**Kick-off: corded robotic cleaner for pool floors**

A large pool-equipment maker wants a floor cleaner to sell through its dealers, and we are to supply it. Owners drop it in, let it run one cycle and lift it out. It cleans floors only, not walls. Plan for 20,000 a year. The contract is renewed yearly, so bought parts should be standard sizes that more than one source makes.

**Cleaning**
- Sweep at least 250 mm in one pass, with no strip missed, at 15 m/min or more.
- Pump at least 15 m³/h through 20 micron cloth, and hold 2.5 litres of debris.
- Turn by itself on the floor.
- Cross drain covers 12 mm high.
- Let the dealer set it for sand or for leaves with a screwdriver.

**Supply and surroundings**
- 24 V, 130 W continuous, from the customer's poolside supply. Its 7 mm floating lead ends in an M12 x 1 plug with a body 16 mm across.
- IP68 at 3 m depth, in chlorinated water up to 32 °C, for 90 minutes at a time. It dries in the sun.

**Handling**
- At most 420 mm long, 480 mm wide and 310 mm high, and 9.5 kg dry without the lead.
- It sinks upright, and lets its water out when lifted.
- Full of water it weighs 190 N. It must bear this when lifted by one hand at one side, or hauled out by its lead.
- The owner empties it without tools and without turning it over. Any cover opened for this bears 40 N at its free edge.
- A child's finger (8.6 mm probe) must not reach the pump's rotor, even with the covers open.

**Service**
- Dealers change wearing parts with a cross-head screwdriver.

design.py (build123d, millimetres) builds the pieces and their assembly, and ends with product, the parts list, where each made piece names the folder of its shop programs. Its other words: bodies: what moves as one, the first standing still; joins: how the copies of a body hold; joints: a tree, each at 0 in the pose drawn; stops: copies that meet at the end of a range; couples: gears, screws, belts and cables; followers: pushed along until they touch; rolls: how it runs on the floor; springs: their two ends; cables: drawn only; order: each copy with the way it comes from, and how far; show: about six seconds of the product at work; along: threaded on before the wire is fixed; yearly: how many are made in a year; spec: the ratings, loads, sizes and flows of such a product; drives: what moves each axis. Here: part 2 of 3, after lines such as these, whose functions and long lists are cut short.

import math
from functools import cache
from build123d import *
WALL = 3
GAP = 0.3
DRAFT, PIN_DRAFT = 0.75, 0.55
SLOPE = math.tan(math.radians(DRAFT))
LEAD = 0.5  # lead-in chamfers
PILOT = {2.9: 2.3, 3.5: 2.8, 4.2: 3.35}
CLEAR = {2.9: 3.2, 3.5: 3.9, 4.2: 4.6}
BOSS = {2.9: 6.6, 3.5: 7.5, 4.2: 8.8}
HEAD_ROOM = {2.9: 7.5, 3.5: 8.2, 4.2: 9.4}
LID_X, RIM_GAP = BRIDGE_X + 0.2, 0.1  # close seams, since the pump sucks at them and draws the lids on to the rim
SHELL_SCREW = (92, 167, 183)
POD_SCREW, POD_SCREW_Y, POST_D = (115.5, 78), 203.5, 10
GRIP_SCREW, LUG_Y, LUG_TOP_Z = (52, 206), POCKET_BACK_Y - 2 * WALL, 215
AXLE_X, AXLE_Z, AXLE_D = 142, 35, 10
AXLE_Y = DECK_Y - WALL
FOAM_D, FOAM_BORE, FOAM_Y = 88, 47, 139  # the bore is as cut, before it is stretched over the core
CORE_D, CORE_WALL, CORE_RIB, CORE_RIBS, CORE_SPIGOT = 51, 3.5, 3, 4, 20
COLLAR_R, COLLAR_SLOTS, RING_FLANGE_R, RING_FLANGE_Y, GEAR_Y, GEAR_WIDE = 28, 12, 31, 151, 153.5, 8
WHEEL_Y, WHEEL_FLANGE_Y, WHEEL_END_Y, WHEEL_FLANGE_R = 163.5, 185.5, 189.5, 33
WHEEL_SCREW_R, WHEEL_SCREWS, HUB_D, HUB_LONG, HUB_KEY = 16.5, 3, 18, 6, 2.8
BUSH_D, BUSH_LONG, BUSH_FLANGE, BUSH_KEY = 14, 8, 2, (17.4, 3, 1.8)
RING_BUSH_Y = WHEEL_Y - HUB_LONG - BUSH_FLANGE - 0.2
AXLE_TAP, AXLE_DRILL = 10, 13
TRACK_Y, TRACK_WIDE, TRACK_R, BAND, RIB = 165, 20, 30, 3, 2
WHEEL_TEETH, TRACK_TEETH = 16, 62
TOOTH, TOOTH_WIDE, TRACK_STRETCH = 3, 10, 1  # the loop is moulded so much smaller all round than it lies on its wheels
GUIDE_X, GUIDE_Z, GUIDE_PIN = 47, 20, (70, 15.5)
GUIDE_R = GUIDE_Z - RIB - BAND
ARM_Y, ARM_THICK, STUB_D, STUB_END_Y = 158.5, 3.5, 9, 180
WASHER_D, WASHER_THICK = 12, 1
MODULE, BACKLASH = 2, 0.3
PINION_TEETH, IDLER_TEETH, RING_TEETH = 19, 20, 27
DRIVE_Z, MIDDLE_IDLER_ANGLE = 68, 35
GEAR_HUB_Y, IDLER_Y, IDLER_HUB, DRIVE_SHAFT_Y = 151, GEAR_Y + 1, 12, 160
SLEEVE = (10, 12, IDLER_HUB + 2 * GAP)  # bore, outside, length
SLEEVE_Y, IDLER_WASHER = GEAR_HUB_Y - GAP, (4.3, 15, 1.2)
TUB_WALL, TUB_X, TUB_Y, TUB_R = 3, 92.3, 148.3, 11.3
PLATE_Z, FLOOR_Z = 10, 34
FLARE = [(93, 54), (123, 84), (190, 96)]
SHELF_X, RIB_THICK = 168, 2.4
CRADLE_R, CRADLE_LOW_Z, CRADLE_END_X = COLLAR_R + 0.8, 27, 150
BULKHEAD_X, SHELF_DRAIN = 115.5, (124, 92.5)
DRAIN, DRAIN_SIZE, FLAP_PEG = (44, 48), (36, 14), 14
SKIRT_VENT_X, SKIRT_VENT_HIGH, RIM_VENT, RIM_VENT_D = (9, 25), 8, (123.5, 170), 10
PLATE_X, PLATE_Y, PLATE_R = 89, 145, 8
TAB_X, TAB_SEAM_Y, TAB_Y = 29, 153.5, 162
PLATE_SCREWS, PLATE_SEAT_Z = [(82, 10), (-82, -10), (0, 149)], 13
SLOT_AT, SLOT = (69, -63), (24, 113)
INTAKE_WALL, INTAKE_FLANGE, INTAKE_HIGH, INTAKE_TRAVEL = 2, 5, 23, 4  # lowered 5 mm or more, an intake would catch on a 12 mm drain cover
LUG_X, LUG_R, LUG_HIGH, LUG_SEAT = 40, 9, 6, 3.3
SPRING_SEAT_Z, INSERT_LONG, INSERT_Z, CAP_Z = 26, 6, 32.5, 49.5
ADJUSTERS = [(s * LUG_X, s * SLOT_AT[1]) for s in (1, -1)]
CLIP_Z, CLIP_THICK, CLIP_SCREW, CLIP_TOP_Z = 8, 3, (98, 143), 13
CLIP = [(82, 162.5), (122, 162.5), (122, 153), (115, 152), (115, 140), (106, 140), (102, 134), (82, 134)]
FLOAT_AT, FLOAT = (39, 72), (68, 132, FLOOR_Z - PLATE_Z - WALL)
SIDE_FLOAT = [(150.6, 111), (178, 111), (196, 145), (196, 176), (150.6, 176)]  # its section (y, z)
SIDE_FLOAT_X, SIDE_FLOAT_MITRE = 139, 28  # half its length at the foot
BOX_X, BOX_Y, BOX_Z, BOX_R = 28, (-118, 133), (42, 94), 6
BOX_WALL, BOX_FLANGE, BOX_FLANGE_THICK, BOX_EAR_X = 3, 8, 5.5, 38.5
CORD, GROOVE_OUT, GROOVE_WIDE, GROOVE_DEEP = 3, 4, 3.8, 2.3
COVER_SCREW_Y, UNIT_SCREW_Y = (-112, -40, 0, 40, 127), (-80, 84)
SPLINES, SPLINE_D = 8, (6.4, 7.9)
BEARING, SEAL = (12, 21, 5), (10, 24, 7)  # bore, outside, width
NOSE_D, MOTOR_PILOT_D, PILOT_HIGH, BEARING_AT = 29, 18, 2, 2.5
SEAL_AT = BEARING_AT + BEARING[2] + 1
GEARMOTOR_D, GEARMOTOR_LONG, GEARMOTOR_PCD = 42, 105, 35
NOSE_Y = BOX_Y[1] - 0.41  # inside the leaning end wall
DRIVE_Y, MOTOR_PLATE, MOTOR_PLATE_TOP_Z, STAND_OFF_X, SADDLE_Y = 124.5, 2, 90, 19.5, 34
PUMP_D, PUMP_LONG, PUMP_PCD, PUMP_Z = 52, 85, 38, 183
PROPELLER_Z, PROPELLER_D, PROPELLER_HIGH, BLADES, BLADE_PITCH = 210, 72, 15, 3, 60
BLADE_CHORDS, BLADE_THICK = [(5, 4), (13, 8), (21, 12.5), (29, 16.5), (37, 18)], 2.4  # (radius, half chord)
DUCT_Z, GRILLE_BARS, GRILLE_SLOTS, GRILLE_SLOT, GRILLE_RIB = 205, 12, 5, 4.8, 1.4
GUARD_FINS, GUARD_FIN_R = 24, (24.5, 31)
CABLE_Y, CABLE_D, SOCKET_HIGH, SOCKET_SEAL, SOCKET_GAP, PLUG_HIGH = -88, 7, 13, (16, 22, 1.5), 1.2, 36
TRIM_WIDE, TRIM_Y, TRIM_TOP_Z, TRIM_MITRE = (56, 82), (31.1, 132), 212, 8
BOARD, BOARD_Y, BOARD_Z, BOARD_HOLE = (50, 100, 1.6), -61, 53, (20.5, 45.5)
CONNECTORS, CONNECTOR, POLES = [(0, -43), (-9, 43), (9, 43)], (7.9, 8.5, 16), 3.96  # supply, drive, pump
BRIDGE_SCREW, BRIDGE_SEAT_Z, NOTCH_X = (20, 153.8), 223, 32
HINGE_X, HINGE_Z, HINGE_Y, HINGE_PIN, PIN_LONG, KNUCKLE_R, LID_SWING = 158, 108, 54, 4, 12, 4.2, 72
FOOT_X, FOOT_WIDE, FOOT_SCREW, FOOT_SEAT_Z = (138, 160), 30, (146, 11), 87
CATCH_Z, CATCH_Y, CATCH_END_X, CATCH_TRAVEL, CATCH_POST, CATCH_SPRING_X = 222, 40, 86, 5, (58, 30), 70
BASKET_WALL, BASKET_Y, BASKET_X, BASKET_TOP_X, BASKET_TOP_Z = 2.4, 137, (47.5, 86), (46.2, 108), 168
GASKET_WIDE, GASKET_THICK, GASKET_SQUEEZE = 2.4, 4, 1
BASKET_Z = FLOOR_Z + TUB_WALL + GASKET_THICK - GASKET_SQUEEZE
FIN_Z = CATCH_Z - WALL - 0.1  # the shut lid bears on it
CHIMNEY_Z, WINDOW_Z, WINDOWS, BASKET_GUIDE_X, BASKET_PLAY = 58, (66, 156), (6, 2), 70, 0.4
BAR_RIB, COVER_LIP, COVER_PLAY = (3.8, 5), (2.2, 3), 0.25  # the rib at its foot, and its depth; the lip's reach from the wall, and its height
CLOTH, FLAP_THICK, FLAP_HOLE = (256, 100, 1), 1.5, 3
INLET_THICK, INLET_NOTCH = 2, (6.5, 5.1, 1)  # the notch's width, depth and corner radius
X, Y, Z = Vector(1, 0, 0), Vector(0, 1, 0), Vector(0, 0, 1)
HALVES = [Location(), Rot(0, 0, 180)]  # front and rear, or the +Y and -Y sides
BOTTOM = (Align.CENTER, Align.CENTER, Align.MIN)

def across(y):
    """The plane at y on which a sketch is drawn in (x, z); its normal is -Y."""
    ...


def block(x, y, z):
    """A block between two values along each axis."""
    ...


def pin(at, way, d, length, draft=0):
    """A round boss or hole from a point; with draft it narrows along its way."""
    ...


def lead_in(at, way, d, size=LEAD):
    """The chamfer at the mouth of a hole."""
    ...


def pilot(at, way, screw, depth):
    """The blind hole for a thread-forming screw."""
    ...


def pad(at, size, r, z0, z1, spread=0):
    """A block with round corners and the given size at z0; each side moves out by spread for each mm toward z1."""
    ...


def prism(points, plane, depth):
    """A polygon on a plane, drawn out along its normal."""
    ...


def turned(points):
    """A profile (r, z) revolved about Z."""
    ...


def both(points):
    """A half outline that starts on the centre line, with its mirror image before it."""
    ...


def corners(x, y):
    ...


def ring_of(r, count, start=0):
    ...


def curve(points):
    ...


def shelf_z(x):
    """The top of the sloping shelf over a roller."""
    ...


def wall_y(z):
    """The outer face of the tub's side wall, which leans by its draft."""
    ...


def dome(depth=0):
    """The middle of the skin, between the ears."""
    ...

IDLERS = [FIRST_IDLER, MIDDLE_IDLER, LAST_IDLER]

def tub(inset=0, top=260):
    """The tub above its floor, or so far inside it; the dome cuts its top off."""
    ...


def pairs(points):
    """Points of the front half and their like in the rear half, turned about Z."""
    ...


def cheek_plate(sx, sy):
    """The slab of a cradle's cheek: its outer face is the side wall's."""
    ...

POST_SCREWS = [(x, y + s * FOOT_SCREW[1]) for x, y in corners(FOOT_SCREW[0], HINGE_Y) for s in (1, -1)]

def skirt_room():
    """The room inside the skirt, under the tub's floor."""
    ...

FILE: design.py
@cache
def make_chassis():
    floor_top = FLOOR_Z + TUB_WALL
    with BuildPart() as p:
        add(tub())
        # Two bulkheads shut the suction room off from the aprons; each of the lids' hinge posts stands between two of their buttresses
        ledge = FOOT_X[1] + 0.2
        buttress = [(BULKHEAD_X, 70), (ledge + 2.4, 70), (ledge + 2.4, 99), (BULKHEAD_X + 1, 170), (BULKHEAD_X, 170)]
        webs = [pad((s * BULKHEAD_X, 0), (4, 320), 0, FLARE[0][1] + 16, 230, -0.009) for s in (1, -1)]
        for s, middle in corners(1, HINGE_Y):
            webs.append(block((s * ledge, s * (ledge + 2)), (middle - FOOT_WIDE / 2 - 1, middle + FOOT_WIDE / 2 + 1), (90, shelf_z(ledge) + WALL)))
            webs += [prism([(s * x, z) for x, z in buttress], across(y + 3), 6) & pad((0, y), (400, 3.2), 0, 79, 200, -0.009)
                     for y in (middle + t * (FOOT_WIDE / 2 + 1.7) for t in (1, -1))]
        add(tub(TUB_WALL, 270) - webs, mode=Mode.SUBTRACT)
        add(dome(WALL + RIM_GAP), mode=Mode.INTERSECT)
        add([block((-NOTCH_X, NOTCH_X), (-160, 160), (BRIDGE_SEAT_Z, 260)), *(block((s * SHELF_X, s * 200), (-160, 160), (0, 120)) for s in (1, -1))], mode=Mode.SUBTRACT)
        # Skirt round the bottom plate, with a bay for each of its tabs
        add(pad((0, 0), (2 * TUB_X, 2 * TUB_Y), TUB_R, PLATE_Z, FLOOR_Z, SLOPE))
        bay = skirt_room()
        add(bay, mode=Mode.SUBTRACT)
        for s in (1, -1):
            add(block((-TAB_X - 3, TAB_X + 3), (s * (TUB_Y - 1), s * (TAB_Y + 1)), (PLATE_Z, PLATE_Z + 9)))
            add(block((-TAB_X - GAP, TAB_X + GAP), (s * (PLATE_Y - 1), s * 170), (PLATE_Z, PLATE_SEAT_Z + WALL)), mode=Mode.SUBTRACT)
        bosses, holes = [], []
        # Under the floor: bosses for the plate's screws; through it: the two inlets
        for at in PLATE_SCREWS:
            foot = (*at, PLATE_SEAT_Z + WALL)
            high = FLOOR_Z + 1 - foot[2] if at[0] else 12
            bosses.append(pin(foot, Z, BOSS[3.5], high, -PIN_DRAFT))
            holes += pilot(foot, Z, 3.5, high - 1.5)
        for at in pairs([SLOT_AT]):
            size = [v + 2 * GAP for v in SPIGOT]
            holes += [pad(at, size, 3 + GAP, FLOOR_Z - 1, floor_top), pad(at, size, 3 + GAP, floor_top - LEAD, floor_top + 0.1, 1)]
        # Hollow posts under the motor unit
        top = BOX_Z[1] - BOX_FLANGE_THICK
        for at in [(s * BOX_EAR_X, y) for s in (1, -1) for y in UNIT_SCREW_Y]:
            bosses.append(pin((*at, top), -Z, 10.4, top - FLOOR_Z - 1, -DRAFT))
            holes += [pin((*at, top - 12), -Z, 5.6, top, -DRAFT), *pilot((*at, top), -Z, 4.2, 13)]
            # A ramp on each post, and one opposite, steer the basket into its inlet
            s, inner, outer = math.copysign(1, at[0]), BASKET_X[0] - BASKET_PLAY, basket_x(FLOOR_Z + 1, 1) + BASKET_PLAY
            ramps = ([(BOX_EAR_X + 4, FLOOR_Z + 1), (inner + 0.1, FLOOR_Z + 1), (inner - 0.1, 50), (BOX_EAR_X + 4, top - 4)],
                     [(outer, FLOOR_Z + 1), (TUB_X - 1, FLOOR_Z + 1), (TUB_X - 1, 56.5), (basket_x(52, 1) + BASKET_PLAY, 52)])
            bosses += [prism([(s * x, z) for x, z in ramp], across(at[1] + 2), 4) & pad((0, at[1]), (200, RIB_THICK), 0, FLOOR_Z, top, -0.009) for ramp in ramps]
        # Blind caps over the intakes' screws, and the seats of the hinge posts' screws
        for at in ADJUSTERS:
            bosses.append(pin((*at, FLOOR_Z + 1), Z, 13.4, CAP_Z + 1 - FLOOR_Z, DRAFT))
            holes.append(pin((*at, FLOOR_Z), Z, 9.4, CAP_Z - FLOOR_Z, DRAFT))
        for x, y in POST_SCREWS:
            bosses.append(pad((x - math.copysign(2, x), y), (13, 9), 0, FOOT_SEAT_Z, shelf_z(abs(x)) - 1.7))
            holes.append(pin((x, y, FOOT_SEAT_Z), Z, CLEAR[3.5], 6))
        for sx, sy in corners(1, 1):
            out = Y * sy

            def on_wall(x, z, under=1):
                return Vector(sx * x, sy * (wall_y(z) - under), z)

            def rib(a, b, y):
                """A rib on the side wall from one (x, z) to another, out to y."""
                plane = Plane((sx * (a[0] + b[0]) / 2, 0, (a[1] + b[1]) / 2), x_dir=(sx * (b[0] - a[0]), 0, b[1] - a[1]), z_dir=out)
                return plane * pad((0, 0), (math.dist(a, b), RIB_THICK), 0, wall_y(a[1]) - 1.5, y, -0.01)

            def fin(points, plane, thick, root, way):
                """A flat rib of any outline that thins from its root along a way."""
                slab = Plane(plane.origin + way * root, x_dir=plane.z_dir, z_dir=way) * pad((0, 0), (thick, 600), 0, 0, 110, -0.009)
                return prism(points, plane.offset(-thick), 2 * thick) & slab

            # Ramp that steers the basket's end
            end = BASKET_Y + BASKET_PLAY
            ramp = [(TUB_Y - 1, FLOOR_Z + 1), (end, FLOOR_Z + 1), (end + 0.3, 52), (TUB_Y - 1, 110)]
            bosses.append(fin([(sy * y, z) for y, z in ramp], Plane.YZ.offset(sx * BASKET_GUIDE_X), RIB_THICK + 0.3, FLOOR_Z, Z))
            # Cradle in which the roller's collar lies until the side panels are on, and the corner clip's boss with its gusset
            cheek = [(88, CRADLE_LOW_Z), (AXLE_X, CRADLE_LOW_Z), (CRADLE_END_X, AXLE_Z + 20), (CRADLE_END_X, shelf_z(CRADLE_END_X) - 2),
                     *((x - 1, z + 1) for x, z in FLARE[1::-1]), (88, FLARE[0][1])]
            bosses.append((prism([(sx * x, z) for x, z in cheek], across(160), 320) & cheek_plate(sx, sy)) - pin((sx * AXLE_X, -160, AXLE_Z), Y, 2 * CRADLE_R, 320))
            clip = Vector(sx * CLIP_SCREW[0], sy * CLIP_SCREW[1], CLIP_TOP_Z)
            web = block((sx * 86, clip.X), (clip.Y - BOSS[2.9] / 2, clip.Y + BOSS[2.9] / 2), (CLIP_TOP_Z + 6, CLIP_TOP_Z + 9))
            gusset = prism([(sx * x, CLIP_TOP_Z + z) for x, z in ((86, 8), (96, 8), (96, 9), (86, 21))], across(clip.Y - sy * 1.3 + 1.5), 3)
            bosses += [pin(clip, Z, BOSS[2.9], 9), web - bay, gusset - bay]
            holes += pilot(clip, Z, 2.9, 9)
            # Boss and pin hole for the guide arm
            face = Vector(sx * GUIDE_X, sy * ARM_Y, GUIDE_Z)
            bosses += [pin(face, -out, BOSS[4.2], ARM_Y - TUB_Y + 1, -PIN_DRAFT), pin(face, -out, 15, ARM_Y - TUB_Y + 1, -PIN_DRAFT) - pin(face, -out, 11.6, 20, PIN_DRAFT)]
            holes += pilot(face, -out, 4.2, 11.5)
            holes.append(pin(on_wall(*GUIDE_PIN, under=4), out, 4.1, 6))
            # Vents let the air out from under the floor and from between bulkhead and lid as the robot sinks
            holes += [block([sx * x for x in SKIRT_VENT_X], (sy * (TUB_Y - 4), sy * (TUB_Y + 2)), (FLOOR_Z - SKIRT_VENT_HIGH, FLOOR_Z)),
                      pin(on_wall(*RIM_VENT, under=4), out, RIM_VENT_D, 6)]
            # The shelf's drain, and ribs under, beside and over the side float
            holes.append(pin(on_wall(*SHELF_DRAIN, under=4), out, 9, 6))
            low, high, y = SIDE_FLOAT[0][1] - RIB_THICK / 2, SIDE_FLOAT[-1][1] + RIB_THICK / 2 + 0.1, SHELL_SCREW[1] - 5
            beside = [(SIDE_FLOAT_X + 1.6 - rise * math.tan(math.radians(SIDE_FLOAT_MITRE)), SIDE_FLOAT[0][1] + rise) for rise in (6, 26)]
            bosses += [rib((POD_SCREW[0] - 12, low), (POD_SCREW[0] + 12, low), y), rib(*beside, y), rib((GRIP_SCREW[0] - 12, high), (GRIP_SCREW[0] + 12, high), LUG_Y - 4)]
            # Gusseted post in line with the bulkhead: it reaches over the track and holds the side panel beside the axle
            x, z = POD_SCREW
            tip = Vector(sx * x, sy * (POD_SCREW_Y - WALL), z)
            root, reach = wall_y(z) - 1, POD_SCREW_Y - WALL - 7
            bosses += [pin(tip, -out, POST_D, abs(tip.Y) - root, -PIN_DRAFT),
                       fin([(sy * a, b) for a, b in ((root, z), (reach, z), (reach, z + 4), (y, low), (root, low))], Plane.YZ.offset(tip.X), WALL, root, out),
                       fin([(sx * (x + t * a), sy * b) for t in (1, -1) for a, b in ((22, root), (22, root + 4), (4, reach))[::t]], Plane.XY.offset(z), WALL, root, out)]
            holes += [pin(tip, -out, CLEAR[4.2] + 0.4, 30, PIN_DRAFT), pin(tip - out * 29, -out, PILOT[4.2] + 0.15, 20, PIN_DRAFT)]
            # Under it, a fence keeps the track off the gears
            fence = AXLE_Z + TRACK_R + BAND / 2
            bosses += [rib((x - 8, fence), (x + 8, fence), TRACK_Y - 0.6), rib((x, fence), (x, z - 3), TRACK_Y - 0.6)]
            # Ribbed boss for the screw through the hand pocket and the side panel's lug
            x, z = GRIP_SCREW
            face = Vector(sx * x, sy * LUG_Y, z)
            bosses += [pin(face, -out, BOSS[4.2], LUG_Y - wall_y(z) + 1, -PIN_DRAFT), rib((x, high), (x, LUG_TOP_Z), LUG_Y)]
            holes += pilot(face, -out, 4.2, 24)
            # Slotted shelf under the shell's boss, and the boss under the bridge
            x, y, z = SHELL_SCREW
            shelf = [(wall_y(z) - 1, z - TUB_WALL - 0.5), (y - 5, z - TUB_WALL), (y + 5, z - TUB_WALL), (y + 5, z), (y - 5, z), (wall_y(z) - 1, z + 0.5)]
            bosses.append(prism([(sy * a, b) for a, b in shelf], Plane.YZ.offset(sx * x - 8), 16))
            holes.append(pad((sx * x, sy * (y + 4)), (CLEAR[4.2], 8 + CLEAR[4.2]), 2.2, z - 5, z + 1))
            seat = Vector(sx * BRIDGE_SCREW[0], sy * BRIDGE_SCREW[1], BRIDGE_SEAT_Z)
            bosses += [pin(seat, -Z, BOSS[3.5], 12), block((seat.X - BOSS[3.5] / 2, seat.X + BOSS[3.5] / 2), (sy * (wall_y(seat.Z) - 1), seat.Y), (seat.Z - 12, seat.Z))]
            holes += pilot(seat, -Z, 3.5, 12)
        # +Y wall: the drive's opening and the idlers' stubs
        holes += [pin((0, 140, DRIVE_Z), Y, NOSE_D + GAP, 15)]
        for x, z in IDLERS:
            end = SLEEVE_Y + SLEEVE[2] - 0.2
            bosses += [pin((x, wall_y(z) - 1.5, z), Y, 16, SLEEVE_Y - wall_y(z) + 1.5), pin((x, TUB_Y, z), Y, SLEEVE[0] - 0.1, end - TUB_Y)]
            holes += pilot((x, end, z), -Y, 4.2, 15.6)
        # A drain window in each side wall, with pegs for its flap
        for half in HALVES:
            x, z = DRAIN
            holes.append(half * block((x - DRAIN_SIZE[0] / 2, x + DRAIN_SIZE[0] / 2), (140, 155), (z - DRAIN_SIZE[1] / 2, z + DRAIN_SIZE[1] / 2)))
            bosses += [half * pin((x + k * FLAP_PEG, wall_y(z) - 1, z + DRAIN_SIZE[1] / 2 + 5), Y, FLAP_HOLE, 5.5) for k in (-1, 0, 1)]
        add(bosses)
        add(holes, mode=Mode.SUBTRACT)
    return p.part


def intake_outline(out=0):
    """The flange of the front intake with its triangular lug, about the middle of its slot."""
    with BuildSketch() as s:
        RectangleRounded(SLOT[0] + 2 * (INTAKE_FLANGE + out), SLOT[1] + 2 * (INTAKE_FLANGE + out), 7 + out)
        add(lug_outline(out))
    return s.sketch


def lug_outline(out=0):
    x, root, r = LUG_X - SLOT_AT[0], -SLOT[0] / 2 - 1, LUG_R + out
    slant = math.radians(45)
    tangent = (x - r * math.sin(slant), r * math.cos(slant))
    foot = (root, tangent[1] + (root - tangent[0]) * math.tan(slant))
    with BuildSketch() as s:
        with BuildLine():
            ThreePointArc(tangent, (x - r, 0), (tangent[0], -tangent[1]))
            Polyline(tangent, foot, (foot[0], -foot[1]), (tangent[0], -tangent[1]))
        make_face()
    return s.sketch


@cache
def make_intake():
    screw = (LUG_X - SLOT_AT[0], 0, 0)
    with BuildPart() as p:
        extrude(intake_outline(), WALL, dir=Z)
        extrude(lug_outline(), LUG_HIGH, dir=Z, taper=0.6)
        add(pad((0, 0), (SLOT[0] + 2 * INTAKE_WALL, SLOT[1] + 2 * INTAKE_WALL), 3, 1, INTAKE_HIGH, -0.01))
        add(pad((0, 0), SLOT, 1.2, 0, INTAKE_HIGH, -0.01), mode=Mode.SUBTRACT)
        # The lug is a tray with a middle rib and a seat for the adjusting screw
        with BuildSketch() as pockets:
            add(lug_outline(-2))
            with Locations(screw[:2]):
                Circle(6.4, mode=Mode.SUBTRACT)
                Rectangle(60, 2, mode=Mode.SUBTRACT)
                Rectangle(20, 60, align=(Align.MAX, Align.CENTER), mode=Mode.SUBTRACT)
            with Locations((-SLOT[0] / 2 - WALL, 0)):
                Rectangle(20, 80, align=(Align.MIN, Align.CENTER), mode=Mode.SUBTRACT)
        extrude(pockets.sketch, LUG_HIGH - 2, dir=Z, taper=1, mode=Mode.SUBTRACT)
        add([pin(screw, Z, 9, LUG_SEAT, 1), pin(screw, Z, 4.4, LUG_HIGH)], mode=Mode.SUBTRACT)
    return p.part


def intake_places():
    return [Pos(s * SLOT_AT[0], s * SLOT_AT[1], PLATE_Z) * Rot(0, 0, 90 - 90 * s) for s in (1, -1)]


@cache
def make_bottom_plate():
    top, roof = PLATE_Z + WALL, PLATE_Z + LUG_HIGH
    with BuildPart() as p:
        add(pad((0, 0), (2 * PLATE_X, 2 * PLATE_Y), PLATE_R, PLATE_Z, top))
        # Tabs, each with a groove and a turned-up end
        with BuildSketch(Plane.YZ) as tab:
            with Locations((0, PLATE_Z)):
                Rectangle(2 * TAB_Y, WALL + 2.7, align=(Align.CENTER, Align.MIN))
            fillet(tab.vertices().group_by(Axis.Y)[0], 4)
            with Locations((0, top)):
                Rectangle(2 * (TAB_Y - WALL), 5, align=(Align.CENTER, Align.MIN), mode=Mode.SUBTRACT)
            with Locations((TAB_SEAM_Y + 1.5, PLATE_Z), (-TAB_SEAM_Y, PLATE_Z)):
                Rectangle(1.2, 1.4, mode=Mode.SUBTRACT)
        extrude(amount=TAB_X, both=True)
        # Ribs stiffen it and shut the floats in
        add(pad((0, 0), (1.6, 2 * PLATE_Y - 12), 0, top - 1, top + 7, -0.01))
        for at in pairs([FLOAT_AT]):
            add(pad(at, (FLOAT[0] + 4, FLOAT[1] + 4), 2, top - 1, top + 7, -0.01) - pad(at, (FLOAT[0] + 0.6, FLOAT[1] + 0.6), 0.3, top - 1, top + 7, 0.01))
        # Recess, duct, spring well and insert boss for each intake
        for place in intake_places():
            screw = Vector(LUG_X - SLOT_AT[0], 0, 0)
            sleeve = (SLOT[0] + 2 * (INTAKE_WALL + GAP), SLOT[1] + 2 * (INTAKE_WALL + GAP))
            hump = extrude(intake_outline(GAP + 2), LUG_HIGH + 2, dir=Z, taper=0.6, mode=Mode.PRIVATE)
            recess = extrude(intake_outline(GAP + 0.1), LUG_HIGH, dir=Z, taper=0.6, mode=Mode.PRIVATE)
            add([place * hump, place * pad((0, 0), (sleeve[0] + 4.6, sleeve[1] + 4.6), 5.6, 1, FLOOR_Z - PLATE_Z, -0.01),
                 place * pin(screw + Z, Z, 13, SPRING_SEAT_Z - PLATE_Z + 1, DRAFT),
                 place * pin(screw + Z, Z, 10, INSERT_Z - PLATE_Z - 1, DRAFT)])
            add([place * recess, place * pad((0, 0), sleeve, 3.3, 0, FLOOR_Z, -0.01), place * pin(screw, Z, 8.7, SPRING_SEAT_Z - PLATE_Z, DRAFT),
                 place * pin(screw, Z, 5, FLOOR_Z)], mode=Mode.SUBTRACT)
        # Sunk seats for its three screws; the one on the tab is oblong
        for at in PLATE_SCREWS:
            if at[0]:
                outer, well = pin((*at, PLATE_Z), Z, 13.4, PLATE_SEAT_Z + WALL - PLATE_Z, 1), pin((*at, PLATE_Z), Z, 10, PLATE_SEAT_Z - PLATE_Z, 5)
            else:
                outer, well = pad(at, (17, 12), 2, PLATE_Z, PLATE_SEAT_Z + WALL), pad(at, (13, 8.4), 1, PLATE_Z, PLATE_SEAT_Z, -0.03)
            add(outer)
            add([well, pin((*at, PLATE_Z), Z, CLEAR[3.5], 8)], mode=Mode.SUBTRACT)
    return p.part


@cache
def make_float():
    with BuildPart() as p:
        Box(*FLOAT, align=BOTTOM)
    return p.part


@cache
def make_side_float():
    """High up behind each side panel, so that the robot sinks the right way up."""
    low, high = SIDE_FLOAT[0][1], SIDE_FLOAT[-1][1]
    with BuildPart() as p:
        with BuildSketch(Plane.YZ):
            Polygon(*SIDE_FLOAT, align=None)
        extrude(amount=SIDE_FLOAT_X, both=True)
        with BuildSketch(across(200)):
            with Locations((0, (low + high) / 2)):
                Trapezoid(2 * SIDE_FLOAT_X, high - low, 90 - SIDE_FLOAT_MITRE)
        extrude(amount=60, mode=Mode.INTERSECT)
    return p.part


@cache
def make_clip():
    with BuildPart() as p:
        with BuildSketch(Plane.XY.offset(CLIP_Z)) as s:
            Polygon(*CLIP[::-1], align=None)
            fillet([v for v in s.vertices() if v.X > 100], 1.5)
        extrude(amount=CLIP_THICK)
        add(pin((*CLIP_SCREW, CLIP_Z + 1), Z, 10.5, CLIP_TOP_Z - CLIP_Z - 1, 1))
        add(pad((0, 0), (2 * (TUB_X + GAP), 2 * (TUB_Y + GAP)), TUB_R + GAP, 0, 20), mode=Mode.SUBTRACT)
        add([pin((*CLIP_SCREW, CLIP_Z), Z, HEAD_ROOM[2.9], 2.6, 3), pin((*CLIP_SCREW, CLIP_Z), Z, CLEAR[2.9], 8)], mode=Mode.SUBTRACT)
        with BuildSketch(Plane.XY.offset(CLIP_Z)):
            with Locations((106, 151.5)):
                Rectangle(1.8, 10)
            with Locations((96.5, 159.7)):
                Rectangle(10, 1.8)
            with Locations((116, 157.5)):
                Rectangle(8, 6)
        extrude(amount=CLIP_THICK, mode=Mode.SUBTRACT)
    return p.part


@cache
def make_mirrored_clip():
    with BuildPart() as p:
        add(mirror(make_clip(), Plane.YZ, mode=Mode.PRIVATE))
    return p.part


# ---------------------------------------------------------------- running gear; each round piece lies along z, which points outward

def gear_outline(teeth):
    """Involute teeth of 20 degrees, one of them on +X."""
    r = MODULE * teeth / 2
    base, tip, root = r * math.cos(math.radians(20)), r + MODULE, r - 1.25 * MODULE

    def half_angle(at):
        roll = math.acos(min(base / at, 1))
        return (math.pi * MODULE / 2 - BACKLASH / 2) / (2 * r) + math.tan(math.radians(20)) - math.radians(20) - math.tan(roll) + roll

    def point(at, angle):
        return Vector(at * math.cos(angle), at * math.sin(angle))

    start = max(base, root + 0.5)
    radii = [start + (tip - start) * f for f in (0, 0.15, 0.4, 0.7, 1)]
    edges, pitch, foot = [], 2 * math.pi / teeth, half_angle(start) + 0.3 / root
    for a in (k * pitch for k in range(teeth)):
        up, down = [point(v, a - half_angle(v)) for v in radii], [point(v, a + half_angle(v)) for v in radii[::-1]]
        edges += [Edge.make_line(point(root, a - foot), up[0]), Edge.make_spline(up), Edge.make_line(up[-1], down[0]), Edge.make_spline(down),
                  Edge.make_line(down[-1], point(root, a + foot)), Edge.make_line(point(root, a + foot), point(root, a + pitch - foot))]
    return Face(Wire(edges))


@cache
def make_foam_sleeve():
    with BuildPart() as p:
        with BuildSketch():
            Circle(FOAM_D / 2)
            Circle(FOAM_BORE / 2, mode=Mode.SUBTRACT)
        extrude(amount=FOAM_Y, both=True)
    return p.part


def core_section():
    with BuildSketch() as s:
        Circle(CORE_D / 2)
        Circle(CORE_D / 2 - CORE_WALL, mode=Mode.SUBTRACT)
        with PolarLocations(CORE_D / 2 - CORE_WALL - 1, CORE_RIBS):
            Rectangle(4, CORE_RIB)
    return s.sketch


@cache
def make_roller_core():
    with BuildPart() as p:
        extrude(core_section(), FOAM_Y, both=True)
    return p.part


@cache
def make_end_ring():
    flange, gear, end, bush = (y - FOAM_Y for y in (RING_FLANGE_Y, GEAR_Y, WHEEL_Y, RING_BUSH_Y))
    spigot, pitch = CORE_D / 2 - CORE_WALL + 0.02, 360 / COLLAR_SLOTS
    with BuildPart() as p:
        add(pin((0, 0, flange), Z, 2 * RING_FLANGE_R, gear - flange))
        # Slotted collar, ribs that stop the core, and a spigot whose slots take the core's ribs
        add(turned([(COLLAR_R - 2.2, 0.4), (COLLAR_R - 0.2, 0.4), (COLLAR_R, flange), (COLLAR_R - 2.4, flange)]))
        add(turned([(spigot - 2.1, -CORE_SPIGOT), (spigot - 0.8, -CORE_SPIGOT), (spigot - 0.18, 3 - CORE_SPIGOT), (spigot, -4), (spigot, 0),
                    (spigot + 0.2, flange), (spigot - 2.5, flange)]))
        add([Rot(0, 0, (k + 0.5) * pitch) * pad((spigot + 2, 0), (5.4, 1.6), 0, 0, flange, 0.01) for k in range(COLLAR_SLOTS)])
        add([Rot(0, 0, k * pitch) * pad((COLLAR_R - 1, 0), (4, 3.4), 0, flange, 0, 0.02) for k in range(COLLAR_SLOTS)]
            + [Rot(0, 0, 360 * k / CORE_RIBS) * pad((spigot - 1, 0), (6, CORE_RIB + 0.1), 0, 0.2, -CORE_SPIGOT - 1, 0.01) for k in range(CORE_RIBS)], mode=Mode.SUBTRACT)
        # The gear
        extrude(Pos(0, 0, gear) * gear_outline(RING_TEETH), GEAR_WIDE, dir=Z)
        add(pin((0, 0, gear), Z, 48.4, end - gear, 2))
        add(pin((0, 0, gear), Z, 43.4, end, -DRAFT), mode=Mode.SUBTRACT)
        # Hub: a keyed bush centres the gear on the axle, and the wheel's keyed hub shuts it in
        add([pin((0, 0, gear), Z, HUB_D + 4.6, end - gear - GAP, DRAFT), pin((0, 0, gear), -Z, BUSH_D + 5, gear - bush + BUSH_LONG, DRAFT)])
        add([pin((0, 0, end), -Z, HUB_D + 0.45, end - bush, PIN_DRAFT), lead_in((0, 0, end - GAP), -Z, HUB_D + 0.45), pin((0, 0, 0), Z, BUSH_D, end),
             bush_keyway(bush), pad((-HUB_D / 2 - 1, 0), (5, HUB_KEY + GAP), 0, end - HUB_LONG + 0.7, end, 0.01)], mode=Mode.SUBTRACT)
        # Three screw bosses, each tied to the rim, and drain holes
        for angle in range(0, 360, 360 // WHEEL_SCREWS):
            add([Rot(0, 0, angle) * part for part in (pin((WHEEL_SCREW_R, 0, end), -Z, BOSS[3.5], end - gear, -DRAFT),
                                                      pad((WHEEL_SCREW_R + 4.2, 0), (3, 1.6), 0, end, gear, SLOPE))])
        add([hole for at in ring_of(WHEEL_SCREW_R, WHEEL_SCREWS) for hole in pilot((*at, end), -Z, 3.5, end - gear + 1.3)]
            + [pin((*at, 0), Z, 5, end) for at in ring_of(15.4, WHEEL_SCREWS, 60)], mode=Mode.SUBTRACT)
    return p.part


def bush_keyway(z):
    return pad((0, 0), (BUSH_KEY[0] + 0.4, BUSH_KEY[1] + GAP), 0, z - BUSH_KEY[2] - 0.2, z)

@cache
def make_wheel():
    flange, end = WHEEL_FLANGE_Y - WHEEL_Y, WHEEL_END_Y - WHEEL_Y
    grooves, root = TRACK_Y + (TRACK_WIDE + TOOTH_WIDE) / 2 + 0.5 - WHEEL_Y, TRACK_R - TOOTH - GAP
    with BuildPart() as p:
        add(turned([(root - 1.6, 0), (TRACK_R - 0.7, 0), (TRACK_R - 0.2, 0.8), (TRACK_R, flange), (WHEEL_FLANGE_R, flange), (WHEEL_FLANGE_R, end - 1.2),
                    (WHEEL_FLANGE_R - 1.2, end), (BUSH_D / 2 + LEAD, end), (BUSH_D / 2, end - LEAD), (BUSH_D / 2, end - BUSH_LONG),
                    (BUSH_D / 2 - 0.3, -HUB_LONG), (HUB_D / 2 - 0.6, -HUB_LONG), (HUB_D / 2, 1 - HUB_LONG), (HUB_D / 2 + 0.07, 0), (HUB_D / 2 + 0.4, end - WALL),
                    (root - 1.85, end - WALL)]))
        # Grooves for the track's teeth, and flutes between them that keep the rim's wall even
        groove = [(root, -1.9), (TRACK_R + 1, -3.3), (TRACK_R + 1, 3.3), (root, 1.9)]
        cutter = Solid.extrude_taper(Face(Wire.make_polygon([(*q, -0.1) for q in groove])), Z * (grooves + 0.1), PIN_DRAFT)
        add([Rot(0, 0, 360 * k / WHEEL_TEETH) * cutter for k in range(WHEEL_TEETH)]
            + [pin((*at, 0), Z, 3.6, end - WALL, PIN_DRAFT) for at in ring_of(root - 1.4, WHEEL_TEETH, 180 / WHEEL_TEETH)], mode=Mode.SUBTRACT)
        # The key that clocks it in the end ring, the bush's keyway and the screw wells
        add(pad((-HUB_D / 2 - 0.5, 0), (3, HUB_KEY), 0, 1 - HUB_LONG, end - 1, 0.009))
        add(bush_keyway(end), mode=Mode.SUBTRACT)
        for at in ring_of(WHEEL_SCREW_R, WHEEL_SCREWS):
            add(pin((*at, 0), Z, 11.4, end - 1, -PIN_DRAFT))
            add([pin((*at, WALL), Z, HEAD_ROOM[3.5] - 0.6, end, -PIN_DRAFT), pin((*at, 0), Z, CLEAR[3.5], 5)], mode=Mode.SUBTRACT)
    return p.part


@cache
def make_bush():
    """A wearing part: it slips into the wheel or the end ring on two keys, and the next piece shuts it in."""
    bore, r, flange = AXLE_D / 2 + 0.1, BUSH_D / 2 - 0.05, HUB_D / 2 - 0.1
    with BuildPart() as p:
        add(turned([(0, -BUSH_LONG), (r - LEAD, -BUSH_LONG), (r, 1 - BUSH_LONG), (r, 0), (flange, 0), (flange, BUSH_FLANGE), (0, BUSH_FLANGE)]))
        add(pad((0, 0), BUSH_KEY[:2], 0, -BUSH_KEY[2], 1))
        add(turned([(0, -BUSH_LONG), (bore + 0.4, -BUSH_LONG), (bore, 0.4 - BUSH_LONG), (bore + 0.09, BUSH_FLANGE - LEAD), (bore + LEAD, BUSH_FLANGE), (0, BUSH_FLANGE)]),
            mode=Mode.SUBTRACT)
    return p.part


@cache
def make_axle():
    with BuildPart() as p:
        Cylinder(AXLE_D / 2, 2 * AXLE_Y)
        chamfer(p.edges().filter_by(GeomType.CIRCLE), LEAD)
        for s in (1, -1):
            add([pin((0, 0, s * AXLE_Y), Z * -s, 4, AXLE_TAP), turned([(0, s * AXLE_Y), (1.65, s * AXLE_Y), (1.65, s * (AXLE_Y - AXLE_DRILL)), (0, s * (AXLE_Y - AXLE_DRILL - 1))])],
                mode=Mode.SUBTRACT)
    return p.part


def track_marks(r):
    """Places at radius r, at an even pitch along the middle of the band; local x points out of the loop."""
    middle, run = TRACK_R + BAND / 2, 2 * AXLE_X
    bend, places = math.pi / 2 * middle, []
    for k in range(TRACK_TEETH // 2):
        along = k * 2 * (run + 2 * bend) / TRACK_TEETH
        straight = min(max(along - bend, 0), run)
        place = Pos(AXLE_X - straight, 0) * Rot(0, 0, math.degrees((along - straight) / middle)) * Pos(r, 0)
        places += [place, Rot(0, 0, 180) * place]
    return places


@cache
def make_track():
    """Shore 95 A, drawn as moulded: its wheels stretch it by 0.8 %, to about 30 N in each run."""
    inner = TRACK_R - TRACK_STRETCH
    with BuildPart() as p:
        with BuildSketch():
            SlotCenterToCenter(2 * AXLE_X, 2 * (inner + BAND))
            SlotCenterToCenter(2 * AXLE_X, 2 * inner, mode=Mode.SUBTRACT)
            with Locations(*track_marks(inner + BAND)):
                Polygon((-0.5, -1.9), (RIB, -0.9), (RIB, 0.9), (-0.5, 1.9), align=None)
        extrude(amount=TRACK_WIDE / 2, both=True)
        with BuildSketch():  # inner teeth
            with Locations(*track_marks(inner)):
                Polygon((0.5, 2.4), (-TOOTH, 1.5), (-TOOTH, -1.5), (0.5, -2.4), align=None)
        extrude(amount=TOOTH_WIDE / 2, both=True)
    return p.part


@cache
def make_guide_roller():
    bore, rim, seat = STUB_D / 2 + 0.2, (TRACK_WIDE - TOOTH_WIDE) / 2 - 1.2, STUB_END_Y - TRACK_Y - GAP
    wide = TRACK_WIDE - 0.6
    with BuildPart() as p:
        add(turned([(bore + LEAD, -2.7), (bore + 2.6, -2.7), (bore + 2.7, 0), (GUIDE_R - 0.8, 0), (GUIDE_R, 0.8), (GUIDE_R, rim - 0.3), (bore + 3, rim),
                    (bore + 3, seat - 2), (9.6, seat - 2), (9.6, wide - rim + 0.4), (GUIDE_R, wide - rim + 0.7), (GUIDE_R, wide - 0.8), (GUIDE_R - 0.8, wide),
                    (WASHER_D / 2 + 0.7, wide), (WASHER_D / 2 + 0.6, seat), (bore - 0.17, seat), (bore, LEAD - 2.7)]))
    return p.part


@cache
def make_guide_arm():
    reach = math.dist((GUIDE_X, GUIDE_Z), GUIDE_PIN)
    small, large = GUIDE_PIN[1] - PLATE_Z, GUIDE_Z - PLATE_Z
    slant = math.asin((large - small) / reach)
    a, b = Vector(math.sin(slant), math.cos(slant)) * large, Vector(reach, 0) + Vector(math.sin(slant), math.cos(slant)) * small
    wall = wall_y(GUIDE_PIN[1]) - ARM_Y
    with BuildPart() as p:
        with BuildSketch():
            with BuildLine():
                Line(a, b)
                ThreePointArc(b, (reach + small, 0), (b.X, -b.Y))
                Line((b.X, -b.Y), (a.X, -a.Y))
                ThreePointArc((a.X, -a.Y), (-large, 0), a)
            make_face()
        extrude(amount=ARM_THICK)
        add(turned([(0, 1), (STUB_D / 2, 1), (STUB_D / 2 - 0.16, STUB_END_Y - ARM_Y - LEAD), (STUB_D / 2 - 0.6, STUB_END_Y - ARM_Y), (0, STUB_END_Y - ARM_Y)]))
        add(pin((0, 0, 0), Z, CLEAR[4.2] + 0.3, 30, PIN_DRAFT), mode=Mode.SUBTRACT)
        # The peg that clocks it in the chassis' wall, cored from behind
        add([pin((reach, 0, 0), -Z, 8, -wall - 0.1, 1), pin((reach, 0, 0), -Z, 3.9, 2.6 - wall)])
        add(pin((reach, 0, ARM_THICK), -Z, 4.2, ARM_THICK - wall - 2, 1), mode=Mode.SUBTRACT)
    return p.part


def gear_blank(teeth, hub, long):
    """A spur gear: a toothed rim and a hub on a thin web."""
    low = IDLER_Y - GEAR_HUB_Y
    rim = MODULE * (teeth / 2 - 1.25) - 2.4
    with BuildPart() as p:
        extrude(Pos(0, 0, low) * gear_outline(teeth), GEAR_WIDE, dir=Z)
        add(pin((0, 0, low + WALL), Z, 2 * rim, 20, -1), mode=Mode.SUBTRACT)
        add([pin((0, 0, low + 1), -Z, hub, low + 1, 1), pin((0, 0, low + 1), Z, hub, long - low - 1, 1)])
    return p.part


@cache
def make_idler():
    """Its bore reaches beyond both ends of its teeth."""
    with BuildPart() as p:
        add(gear_blank(IDLER_TEETH, SLEEVE[1] + 5.4, IDLER_HUB))
        add([pin((0, 0, 0), Z, SLEEVE[1] + 0.2, 20), lead_in((0, 0, 0), Z, SLEEVE[1] + 0.2, GAP)], mode=Mode.SUBTRACT)
    return p.part


@cache
def make_idler_sleeve():
    """The idler's journal, a wearing part, clamped on the chassis' stub."""
    return make_ring(*SLEEVE)


def splined(z, length, play=0):
    """The splined end of a motor's shaft, or the bore that takes it."""
    root, tip = (d / 2 + play for d in SPLINE_D)
    flank = [(root, 13 + math.degrees(play / root)), (tip, 9 + math.degrees(play / tip))]  # radius, and angle from the tooth's middle
    tooth = [(r, -angle) for r, angle in flank] + flank[::-1]
    return prism([ring_of(r, SPLINES, angle)[k] for k in range(SPLINES) for r, angle in tooth], Plane.XY.offset(z), length)


def splined_bore():
    return [splined(0, 20, 0.1), lead_in((0, 0, 0), Z, SPLINE_D[0] + 0.2, GAP)]


@cache
def make_pinion():
    with BuildPart() as p:
        add(gear_blank(PINION_TEETH, 14.4, DRIVE_SHAFT_Y - GEAR_HUB_Y))
        add(splined_bore(), mode=Mode.SUBTRACT)
    return p.part


# ---------------------------------------------------------------- sealed motor unit

BOX_MIDDLE = (0, sum(BOX_Y) / 2)
BOX_EARS = [(s * BOX_EAR_X, y) for s in (1, -1) for y in COVER_SCREW_Y]
UNIT_EARS = [(s * BOX_EAR_X, y) for s in (1, -1) for y in UNIT_SCREW_Y]
BOARD_HOLES = [(x, BOARD_Y + y) for x, y in corners(*BOARD_HOLE)]
COVER_TOP_Z = BOX_Z[1] + BOX_WALL
PROPELLER_HUB, DRIVE_SEALS, PUMP_SEALS = 7, 1, 2
PUMP_SHAFT_Z = PROPELLER_Z + PROPELLER_HUB


def box_ring(out, z0, z1, spread=0):
    """The motor box's inside at its rim, or so far outside it."""
    return pad(BOX_MIDDLE, (2 * (BOX_X + out), BOX_Y[1] - BOX_Y[0] + 2 * out), BOX_R + out, z0, z1, spread)


def flange(z0, z1):
    return box_ring(BOX_FLANGE, z0, z1).fuse(*(pad((x - math.copysign(2, x), y), (13, 9), 4.4, z0, z1) for x, y in BOX_EARS + UNIT_EARS))


def nose_length(seals):
    return SEAL_AT + seals * SEAL[2] + 1


def shaft_nose(plane, seals, stock):
    """Where a motor's shaft leaves the box: a shoulder, the bearing's seat of 21 N7, and a step that stops the lip seals 1 mm short of the bearing.
    The seals' rubber cases take up the draft of their bore. With stock, the bearing's seat is as it leaves the mould."""
    end, seat = nose_length(seals), BEARING[1] / 2 - stock
    mouth, step = SEAL[1] / 2 + 0.04, SEAL[1] / 2 + 0.04 - 0.01 * seals * SEAL[2]
    boss = turned([(0, 1), (NOSE_D / 2, 1), (NOSE_D / 2 - 0.3, end - LEAD), (NOSE_D / 2 - 0.3 - LEAD, end), (0, end)])
    bore = turned([(0, -1), (MOTOR_PILOT_D / 2 + 0.1, -1), (MOTOR_PILOT_D / 2 + 0.1, BEARING_AT), (seat, BEARING_AT), (seat, SEAL_AT - GAP), (BEARING[1] / 2 + GAP, SEAL_AT),
                   (step, SEAL_AT), (mouth, end - 1), (mouth + LEAD, end), (0, end)])
    return plane * boss, plane * bore


DRIVE_FACE, DRIVE_NOSE = (Plane((0, y, DRIVE_Z), x_dir=X, z_dir=Y) for y in (DRIVE_Y, NOSE_Y))
PUMP_FACE = Plane.XY.offset(PUMP_Z)


def saddle(z0, z1, half):
    """A rib that holds the gearmotor's tail from below or above."""
    return pad((0, SADDLE_Y), (2 * half, RIB_THICK), 0, z0, z1, -0.01) - pin((0, 0, DRIVE_Z), Y, GEARMOTOR_D - 0.4, 60)


@cache
def make_motor_box(stock=0):
    """No screw passes its wet wall: the motors are shut in between its ribs and the cover's."""
    low, top = BOX_Z
    floor = low + BOX_WALL
    boss, bore = shaft_nose(DRIVE_NOSE, DRIVE_SEALS, stock)
    with BuildPart() as p:
        add([box_ring(BOX_WALL, top, low, -0.01), flange(top - BOX_FLANGE_THICK, top), boss])
        add([box_ring(0, top, floor, -0.01), bore], mode=Mode.SUBTRACT)
        add(box_ring(GROOVE_OUT + GROOVE_WIDE / 2, top - GROOVE_DEEP, top) - box_ring(GROOVE_OUT - GROOVE_WIDE / 2, top - GROOVE_DEEP, top), mode=Mode.SUBTRACT)
        # A saddle and two stand-offs for the gearmotor and its plate, and two ribs under the pump motor
        add(saddle(floor - 1, DRIVE_Z - 4, BOX_X + 1))
        for s in (1, -1):
            add(pad((s * STAND_OFF_X, DRIVE_Y + MOTOR_PLATE + 4), (RIB_THICK, 8), 0, floor - 1, MOTOR_PLATE_TOP_Z, 0)
                & pad((s * STAND_OFF_X, 130), (RIB_THICK, 20), 0, floor - 1, top, -0.009))
            inner, tail = GEARMOTOR_D / 2 + 0.6, PUMP_Z - PUMP_LONG - 0.1
            rib = [(inner, floor - 1), (BOX_X + 1, floor - 1), (BOX_X + 1, top), (PUMP_D / 2 + 0.6, top), (PUMP_D / 2, tail), (inner + 0.5, tail)]
            add(prism([(s * x, z) for x, z in rib], across(2), 4) & pad((0, 0), (80, WALL), 0, floor - 1, tail, -0.009))
        # Each screw's boss is tied to the wall by a gusset
        for x, y in BOX_EARS:
            gusset = [(BOX_X + 1, top - 4), (BOX_EAR_X, top - 4), (BOX_EAR_X, top - 13), (BOX_X + 1, top - 27)]
            add([pin((x, y, top - 1), -Z, BOSS[3.5], 12, DRAFT),
                 prism([(math.copysign(a, x), b) for a, b in gusset], across(y + 2), 4) & pad((0, y), (100, RIB_THICK + 0.2), 0, top, low, -0.01)])
            add(pilot((x, y, top), -Z, 3.5, 11.5), mode=Mode.SUBTRACT)
        add([pin((*at, top), -Z, CLEAR[4.2], 6) for at in UNIT_EARS], mode=Mode.SUBTRACT)
        for at in BOARD_HOLES:
            add(pin((*at, BOARD_Z), -Z, BOSS[2.9] - 0.4, BOARD_Z - low - 1, -DRAFT))
            add(pilot((*at, BOARD_Z), -Z, 2.9, BOARD_Z - low - 2), mode=Mode.SUBTRACT)
    return p.part


def motor_plate_outline():
    """(x, y, corner radius) about the gearmotor's axis, y downward; its edges follow the box's leaning walls."""
    sides = [(BOX_X - 0.15 - 0.01 * (BOX_Z[1] - z), DRIVE_Z - z, 2) for z in (MOTOR_PLATE_TOP_Z, BOX_Z[0] + BOX_WALL + 0.1)]
    return sides + [(-x, y, r) for x, y, r in sides[::-1]]


@cache
def make_motor_plate():
    """It is screwed to the gearmotor's face and passes its torque to the box's side walls."""
    outline = motor_plate_outline()
    with BuildPart() as p:
        with BuildSketch() as s:
            Polygon(*(at[:2] for at in outline), align=None)
            fillet(s.vertices(), outline[0][2])
            Circle(MOTOR_PILOT_D / 2 + 0.05, mode=Mode.SUBTRACT)
            with PolarLocations(GEARMOTOR_PCD / 2, 4, 45):
                Circle(1.6, mode=Mode.SUBTRACT)
        extrude(amount=MOTOR_PLATE)
    return p.part


@cache
def make_box_cover(stock=0):
    low = BOX_Z[1]
    boss, bore = shaft_nose(PUMP_FACE, PUMP_SEALS, stock)
    with BuildPart() as p:
        add(flange(low, COVER_TOP_Z))
        # A rim keeps it flat on the seal between the screws, a lip pilots it in the box, and the tower holds the pump motor
        rim = box_ring(GROOVE_OUT, low + 1, COVER_TOP_Z + 10, -0.01) - box_ring(GROOVE_OUT - 2.6, low + 1, COVER_TOP_Z + 10, 0.01)
        add(rim - pad((0, 0), (100, 24), 0, low, COVER_TOP_Z + 11, 0.1))
        add(box_ring(-GAP, low, low - 3, -0.05) - box_ring(-GAP - 2, low, low - 3) - pin((0, 0, low - 5), Z, 66, 10))
        add([pin((0, 0, PUMP_Z + BOX_WALL), -Z, PUMP_D + 1 + 2 * BOX_WALL, PUMP_Z + BOX_WALL - low - 1, -DRAFT), boss])
        # A ring of fins reaches up into the duct and keeps fingers from the propeller
        inner, outer = GUARD_FIN_R
        fin = pad(((inner + outer) / 2, 0), (outer - inner, 1.8), 0, DUCT_Z + 2, PUMP_Z + 1, 0.01) + pad((outer - 1, 0), (2, 1.8), 0, DUCT_Z + 2, low + 1, 0.01)
        add([Rot(0, 0, 360 * (k + 0.5) / GUARD_FINS) * fin for k in range(GUARD_FINS)])
        # Six ribs grip the pump motor, and two pegs in its face take its torque
        grips = [Rot(0, 0, angle) * pad((PUMP_D / 2 + 1.96, 0), (4, 1.4), 0, PUMP_Z - 6, z, spread)
                 for angle in range(0, 360, 60) for z, spread in ((PUMP_Z + 1, 0), (PUMP_Z - 11, -0.1))]
        add([pin((0, 0, PUMP_Z), -Z, PUMP_D + 1, PUMP_Z - low, -DRAFT) - grips, bore], mode=Mode.SUBTRACT)
        add([pin((*at, PUMP_Z), -Z, 3.2, 4, 3) for at in ring_of(PUMP_PCD / 2, 2, 45)])
        # A saddle over the gearmotor, and two fingers behind its plate
        finger = [(DRIVE_Y - 0.1, low + 1), (DRIVE_Y - 0.2, low - 10), (DRIVE_Y - 1.5, low - 12), (DRIVE_Y - 6, low - 12), (DRIVE_Y - 12, low + 1)]
        add(saddle(low + 1, DRIVE_Z + 12, 18))
        add([prism(finger, Plane.YZ.offset(-30), 60) & pad((s * STAND_OFF_X, DRIVE_Y), (RIB_THICK, 40), 0, low + 1, low - 12, -0.01) for s in (1, -1)])
        add([pin((*at, low), Z, CLEAR[3.5], 5) for at in BOX_EARS] + [pin((*at, low), Z, CLEAR[4.2], 5) for at in UNIT_EARS], mode=Mode.SUBTRACT)
        add(pin((0, CABLE_Y, low), Z, 16.2, 5), mode=Mode.SUBTRACT)  # for a panel socket M16 x 1.5
    return p.part


@cache
def make_trim_float():
    """It stands in the cover's rim, where the bridge nips it, and balances the gearmotor. With all floats at 150 kg/m3 the robot weighs about 0.3 kg in water."""
    (near, far), (foot, top) = TRIM_Y, TRIM_WIDE
    lean = (TRIM_TOP_Z - COVER_TOP_Z) * math.tan(math.radians(TRIM_MITRE))
    with BuildPart() as p:
        with BuildSketch(across(far)):
            Polygon((-foot / 2, COVER_TOP_Z), (foot / 2, COVER_TOP_Z), (top / 2, TRIM_TOP_Z), (-top / 2, TRIM_TOP_Z), align=None)
        extrude(amount=far - near)
        with BuildSketch(Plane.YZ):
            Polygon((near, COVER_TOP_Z), (near + lean, TRIM_TOP_Z), (near, TRIM_TOP_Z), align=None)
        extrude(amount=top, both=True, mode=Mode.SUBTRACT)
    return p.part


def blade_sections():
    """Radius, half chord, rise along the chord and half thickness of a blade of even pitch."""
    for r, chord in BLADE_CHORDS:
        rise = BLADE_PITCH / (2 * math.pi * r)
        high = BLADE_THICK / 2 * math.hypot(1, rise)
        yield r, chord, min(rise * chord, PROPELLER_HIGH / 2 - high - 0.3), high


def blade():
    """One blade along +X; it lifts water as it turns anticlockwise."""
    wires, middle = [], PROPELLER_HIGH / 2
    for r, half, rise, high in blade_sections():
        back, face = ([Vector(r, s * half * k, middle - s * rise * k + s * high * (1 - abs(k) / 2)) for k in (1, 0, -1)] for s in (1, -1))
        wires.append(Wire([curve(back), Edge.make_line(back[-1], face[0]), curve(face), Edge.make_line(face[-1], back[0])]))
    return Solid.make_loft(wires)


@cache
def make_propeller():
    with BuildPart() as p:
        add([Rot(0, 0, 360 * k / BLADES) * blade() for k in range(BLADES)])
        add(pin((0, 0, -1), Z, PROPELLER_D, 20), mode=Mode.INTERSECT)
        add(turned([(0, 0), (8.6, 0), (8.44, PROPELLER_HIGH - 0.6), (7.8, PROPELLER_HIGH), (0, PROPELLER_HIGH)]))
        add([*splined_bore(), pin((0, 0, PROPELLER_HUB), Z, WASHER_D + 0.6, 10, -1)], mode=Mode.SUBTRACT)
    return p.part


@cache
def make_board():
    with BuildPart() as p:
        with BuildSketch():
            RectangleRounded(*BOARD[:2], 3)
            with Locations(*corners(*BOARD_HOLE)):
                Circle(1.6, mode=Mode.SUBTRACT)
            with Locations(*[(x + s * POLES / 2, y) for x, y in CONNECTORS for s in (1, -1)]):
                Circle(0.85, mode=Mode.SUBTRACT)
        extrude(amount=BOARD[2])
    return p.part


# ---------------------------------------------------------------- filters

BASKET_LEAN = 0.012
RIM_Y = BASKET_Y + BASKET_LEAN * (BASKET_TOP_Z - BASKET_Z) + 1.8
FLAP_X = SLOT_AT[0] - SLOT[0] / 2 - 2.5
SPIGOT = (SLOT[0] + 4, SLOT[1] + 4)


def basket_x(z, face):
    """The outside of a basket's inner (0) or outer (1) wall."""
    return BASKET_X[face] + (BASKET_TOP_X[face] - BASKET_X[face]) * (z - BASKET_Z) / (BASKET_TOP_Z - BASKET_Z)


def basket_body(inset, z0, z1):
    wires = []
    for z in (z0, z1):
        x0, x1 = basket_x(z, 0) + inset, basket_x(z, 1) - inset
        wire = Wire.make_rect(x1 - x0, 2 * (BASKET_Y + BASKET_LEAN * (z - BASKET_Z) - inset), Plane(((x0 + x1) / 2, 0, z)))
        wires.append(wire.fillet_2d(6 - inset, wire.vertices()))
    return Solid.make_loft(wires, True)


def basket_rim(out, z0, z1, spread=0):
    x0, x1 = BASKET_TOP_X
    return pad(((x0 + x1) / 2, 0), (x1 - x0 + 2 * out, 2 * (BASKET_Y + BASKET_LEAN * (BASKET_TOP_Z - BASKET_Z) + out)), 6 + out, z0, z1, spread)


def cloth_plane(face):
    """The outside of a long wall, at the middle of its windows, where the welding horn reaches; z points out of the basket."""
    z = sum(WINDOW_Z) / 2
    up = Vector(basket_x(z + 1, face) - basket_x(z, face), 0, 1).normalized()
    way = 2 * face - 1
    return Plane((basket_x(z, face), 0, z), x_dir=Y * way, z_dir=Y.cross(up) * way)


def bar_rib(face):
    """The outline (x, z) of a rib behind a window's bar. Its tip stands behind the cover's lip, so that the cover ties both long walls together."""
    way, foot, top, notch = 1 - 2 * face, BASKET_Z + 1, BASKET_TOP_Z - GAP, BASKET_TOP_Z - COVER_LIP[1] - GAP

    def inside(z, depth):
        return basket_x(z, face) + way * (BASKET_WALL + depth), z

    tip = inside(BASKET_TOP_Z, COVER_LIP[0] + COVER_PLAY)[0]
    head = [inside(foot, -1), inside(notch, -1), (tip, notch), (tip, top - LEAD), (tip + way * LEAD, top), inside(top, BAR_RIB[1])]
    if face:  # it runs out into the wall, clear of the flap's free edge
        return [*head, inside(WINDOW_Z[0] + 10, BAR_RIB[1]), inside(foot, -0.5)]
    return [*head, inside(CHIMNEY_Z, BAR_RIB[1]), (FLAP_X + 1.5, CHIMNEY_Z), (FLAP_X + 1.7, foot)]  # its foot reaches the chimney


@cache
def make_basket():
    columns, rows = WINDOWS
    bar = 5
    wide, high = (CLOTH[0] - 12 + bar) / columns, (WINDOW_Z[1] - WINDOW_Z[0] + bar) / rows
    with BuildPart() as p:
        add([basket_body(0, BASKET_Z, BASKET_TOP_Z), basket_rim(1.8, BASKET_TOP_Z - 2.5, BASKET_TOP_Z)])
        # A border on each long wall locates the cloth and shields its edge
        with BuildPart():
            with BuildSketch(Plane.YZ.offset(30)):
                with Locations((0, sum(WINDOW_Z) / 2)):
                    RectangleRounded(CLOTH[0] + 5, CLOTH[1] + 5, 5)
                    RectangleRounded(CLOTH[0] + 0.6, CLOTH[1] + 0.6, 3, mode=Mode.SUBTRACT)
            extrude(amount=100)
            add(basket_body(-CLOTH[2], BASKET_Z, BASKET_TOP_Z), mode=Mode.INTERSECT)
        add(basket_body(BASKET_WALL, BASKET_Z + BASKET_WALL, BASKET_TOP_Z + 1), mode=Mode.SUBTRACT)
        with BuildSketch(Plane.YZ.offset(30)):
            with Locations((0, sum(WINDOW_Z) / 2)):
                with GridLocations(wide, high, columns, rows):
                    RectangleRounded(wide - bar, high - bar, 3)
        extrude(amount=100, mode=Mode.SUBTRACT)
        # A rib behind each upright bar carries the pressure across a full filter
        for y in (wide * (k - columns / 2) for k in range(1, columns)):
            slab = pad((0, y), (240, BAR_RIB[0]), 0, BASKET_Z, BASKET_TOP_Z, -0.009)
            add([prism(bar_rib(face), across(y + bar / 2), bar) & slab for face in (0, 1)])
        # Inlet chimney: its spigot enters the chassis' floor, its top carries the flap on three pegs
        add([pad(SLOT_AT, SPIGOT, 3, BASKET_Z + 1, CHIMNEY_Z, -0.01), pad(SLOT_AT, SPIGOT, 3, BASKET_Z + 1, FLOOR_Z + 2), pad(SLOT_AT, SPIGOT, 3, FLOOR_Z + 2, FLOOR_Z + 0.3, -0.6)])
        add(pad(SLOT_AT, (SLOT[0] + 0.4, SLOT[1] + 0.4), 1.2, FLOOR_Z, CHIMNEY_Z + 1, -0.01), mode=Mode.SUBTRACT)
        for k in (-1, 0, 1):
            at = (FLAP_X, SLOT_AT[1] + 3 * k * FLAP_PEG)
            add([pad(at, (4.6, 3.4), 0, CHIMNEY_Z, BASKET_Z + 1, 0.01), pin((*at, CHIMNEY_Z), Z, FLAP_HOLE, 4.5)])
        add(pad((SLOT_AT[0] - 2, BASKET_Y - 12), (26, 2), 0, BASKET_Z + 1, FLOOR_Z + TUB_WALL, -0.02))  # the foot at the other end
    return p.part


@cache
def make_gasket():
    """Soft self-adhesive sponge round the basket's spigot, drawn unsqueezed; a quarter squeezed, at 20 kPa, it presses with 12 N."""
    with BuildPart() as p:
        with BuildSketch():
            RectangleRounded(SPIGOT[0] + 2 * GASKET_WIDE, SPIGOT[1] + 2 * GASKET_WIDE, 3 + GASKET_WIDE)
            RectangleRounded(*SPIGOT, 3, mode=Mode.SUBTRACT)
        extrude(amount=GASKET_THICK)
    return p.part


def barb_window(s):
    """The window through which the mould forms the top of a cover's barb."""
    middle = sum(BASKET_TOP_X) / 2
    return pad((middle, s * (RIM_Y - 0.9)), (8, 2.6), 0, BASKET_TOP_Z - 2.6, BASKET_TOP_Z + 30, 0.01)


def hook_width():
    """The width of the cover's hooks, with its draft."""
    return pad((sum(BASKET_TOP_X) / 2, 0), (16, 400), 0, BASKET_TOP_Z - 6, BASKET_TOP_Z + 14, -0.012)


@cache
def make_basket_cover():
    top, edge, lip = BASKET_TOP_Z + 2, RIM_Y, BASKET_TOP_Z - COVER_LIP[1]
    middle = sum(BASKET_TOP_X) / 2
    with BuildPart() as p:
        add(basket_rim(1.8, BASKET_TOP_Z, top))
        lead = basket_rim(-BASKET_WALL - COVER_PLAY, BASKET_TOP_Z - 0.8, lip, -0.6)  # the lip's chamfer
        add(basket_body(BASKET_WALL + COVER_PLAY, lip, top - 1) & (lead + basket_rim(0, BASKET_TOP_Z - 0.8, top)))
        add(basket_rim(-BASKET_WALL - COVER_LIP[0], lip, BASKET_TOP_Z), mode=Mode.SUBTRACT)
        # The filter is lifted by this fin and held down by it; four cross ribs keep the cover flat under suction
        fin = both([(0, FIN_Z), (CATCH_Y, FIN_Z), (edge - 14, top + 8), (edge - 14, top - 1)])
        add(prism(fin, Plane.YZ.offset(middle - 2), 4) & pad((middle, 0), (3, 2 * edge), 0, top - 1, FIN_Z, -0.01))
        for y, z in ((CATCH_Y - 5, FIN_Z - 8), (95, top + 14)):
            cross = [(middle + x, high) for x, high in both([(0, z), (3, z), (28, top + 2), (28.2, top - 1)])]
            add([prism(cross, across(s * y + 2), 4) & pad((middle, s * y), (70, 2.4), 0, top - 1, z, -0.01) for s in (1, -1)])
        # A snap hook at each end, hung from a raised loop so that it can bend
        for s in (1, -1):
            under = BASKET_TOP_Z - 2.6
            loop = [(edge + 0.15, top + 8), (edge + 0.35, under - 3), (edge + 2.2, under - 3), (edge + 2, top + 10), (edge - 4.4, top + 10),
                    (edge - 4.7, top - 1), (edge - 3, top - 1), (edge - 2.8, top + 8)]
            barb = [(edge + 1, under), (edge - 0.8, under), (edge - 0.8, under - 0.6), (edge + 0.4, under - 3), (edge + 1, under - 3)]
            add(block((middle - 9.5, middle + 9.5), (s * (edge - 3), s * (edge + 1)), (BASKET_TOP_Z - 1, top + 1)), mode=Mode.SUBTRACT)
            add([prism([(s * y, z) for y, z in shape], Plane.YZ.offset(middle - half), 2 * half) & hook_width() for shape, half in ((loop, 9), (barb, 4))])
            add(barb_window(s), mode=Mode.SUBTRACT)
    return p.part


@cache
def make_cloth():
    with BuildPart() as p:
        with BuildSketch():
            RectangleRounded(*CLOTH[:2], 3)
        extrude(amount=CLOTH[2])
    return p.part


INLET_FLAP, DRAIN_FLAP = (SLOT[1] + 4, SLOT[0] + 9.6, 4.6, 3 * FLAP_PEG), (DRAIN_SIZE[0] + 6, DRAIN_SIZE[1] + 13, 5, FLAP_PEG)


def flap(long, wide, edge, pitch, thick):
    """A rubber flap, clipped on three pegs along the x axis."""
    with BuildPart() as p:
        with BuildSketch():
            with Locations((0, edge - wide / 2)):
                RectangleRounded(long, wide, 3)
            with GridLocations(pitch, 0, 3, 1):
                Circle(FLAP_HOLE / 2, mode=Mode.SUBTRACT)
        extrude(amount=thick)
    return p.part


def make_inlet_flap():
    """Shore 60 A, and thick enough to bridge the chimney when the pump runs backward. Two notches clear the basket's ribs."""
    (_, _, edge, pitch), (wide, deep, r) = INLET_FLAP, INLET_NOTCH
    with BuildPart() as p:
        add(flap(*INLET_FLAP, INLET_THICK))
        with BuildSketch():
            with Locations((-pitch / 2, edge), (pitch / 2, edge)):
                RectangleRounded(wide, 2 * deep, r)
        extrude(amount=INLET_THICK, mode=Mode.SUBTRACT)
    return p.part


def make_drain_flap():
    return flap(*DRAIN_FLAP, FLAP_THICK)
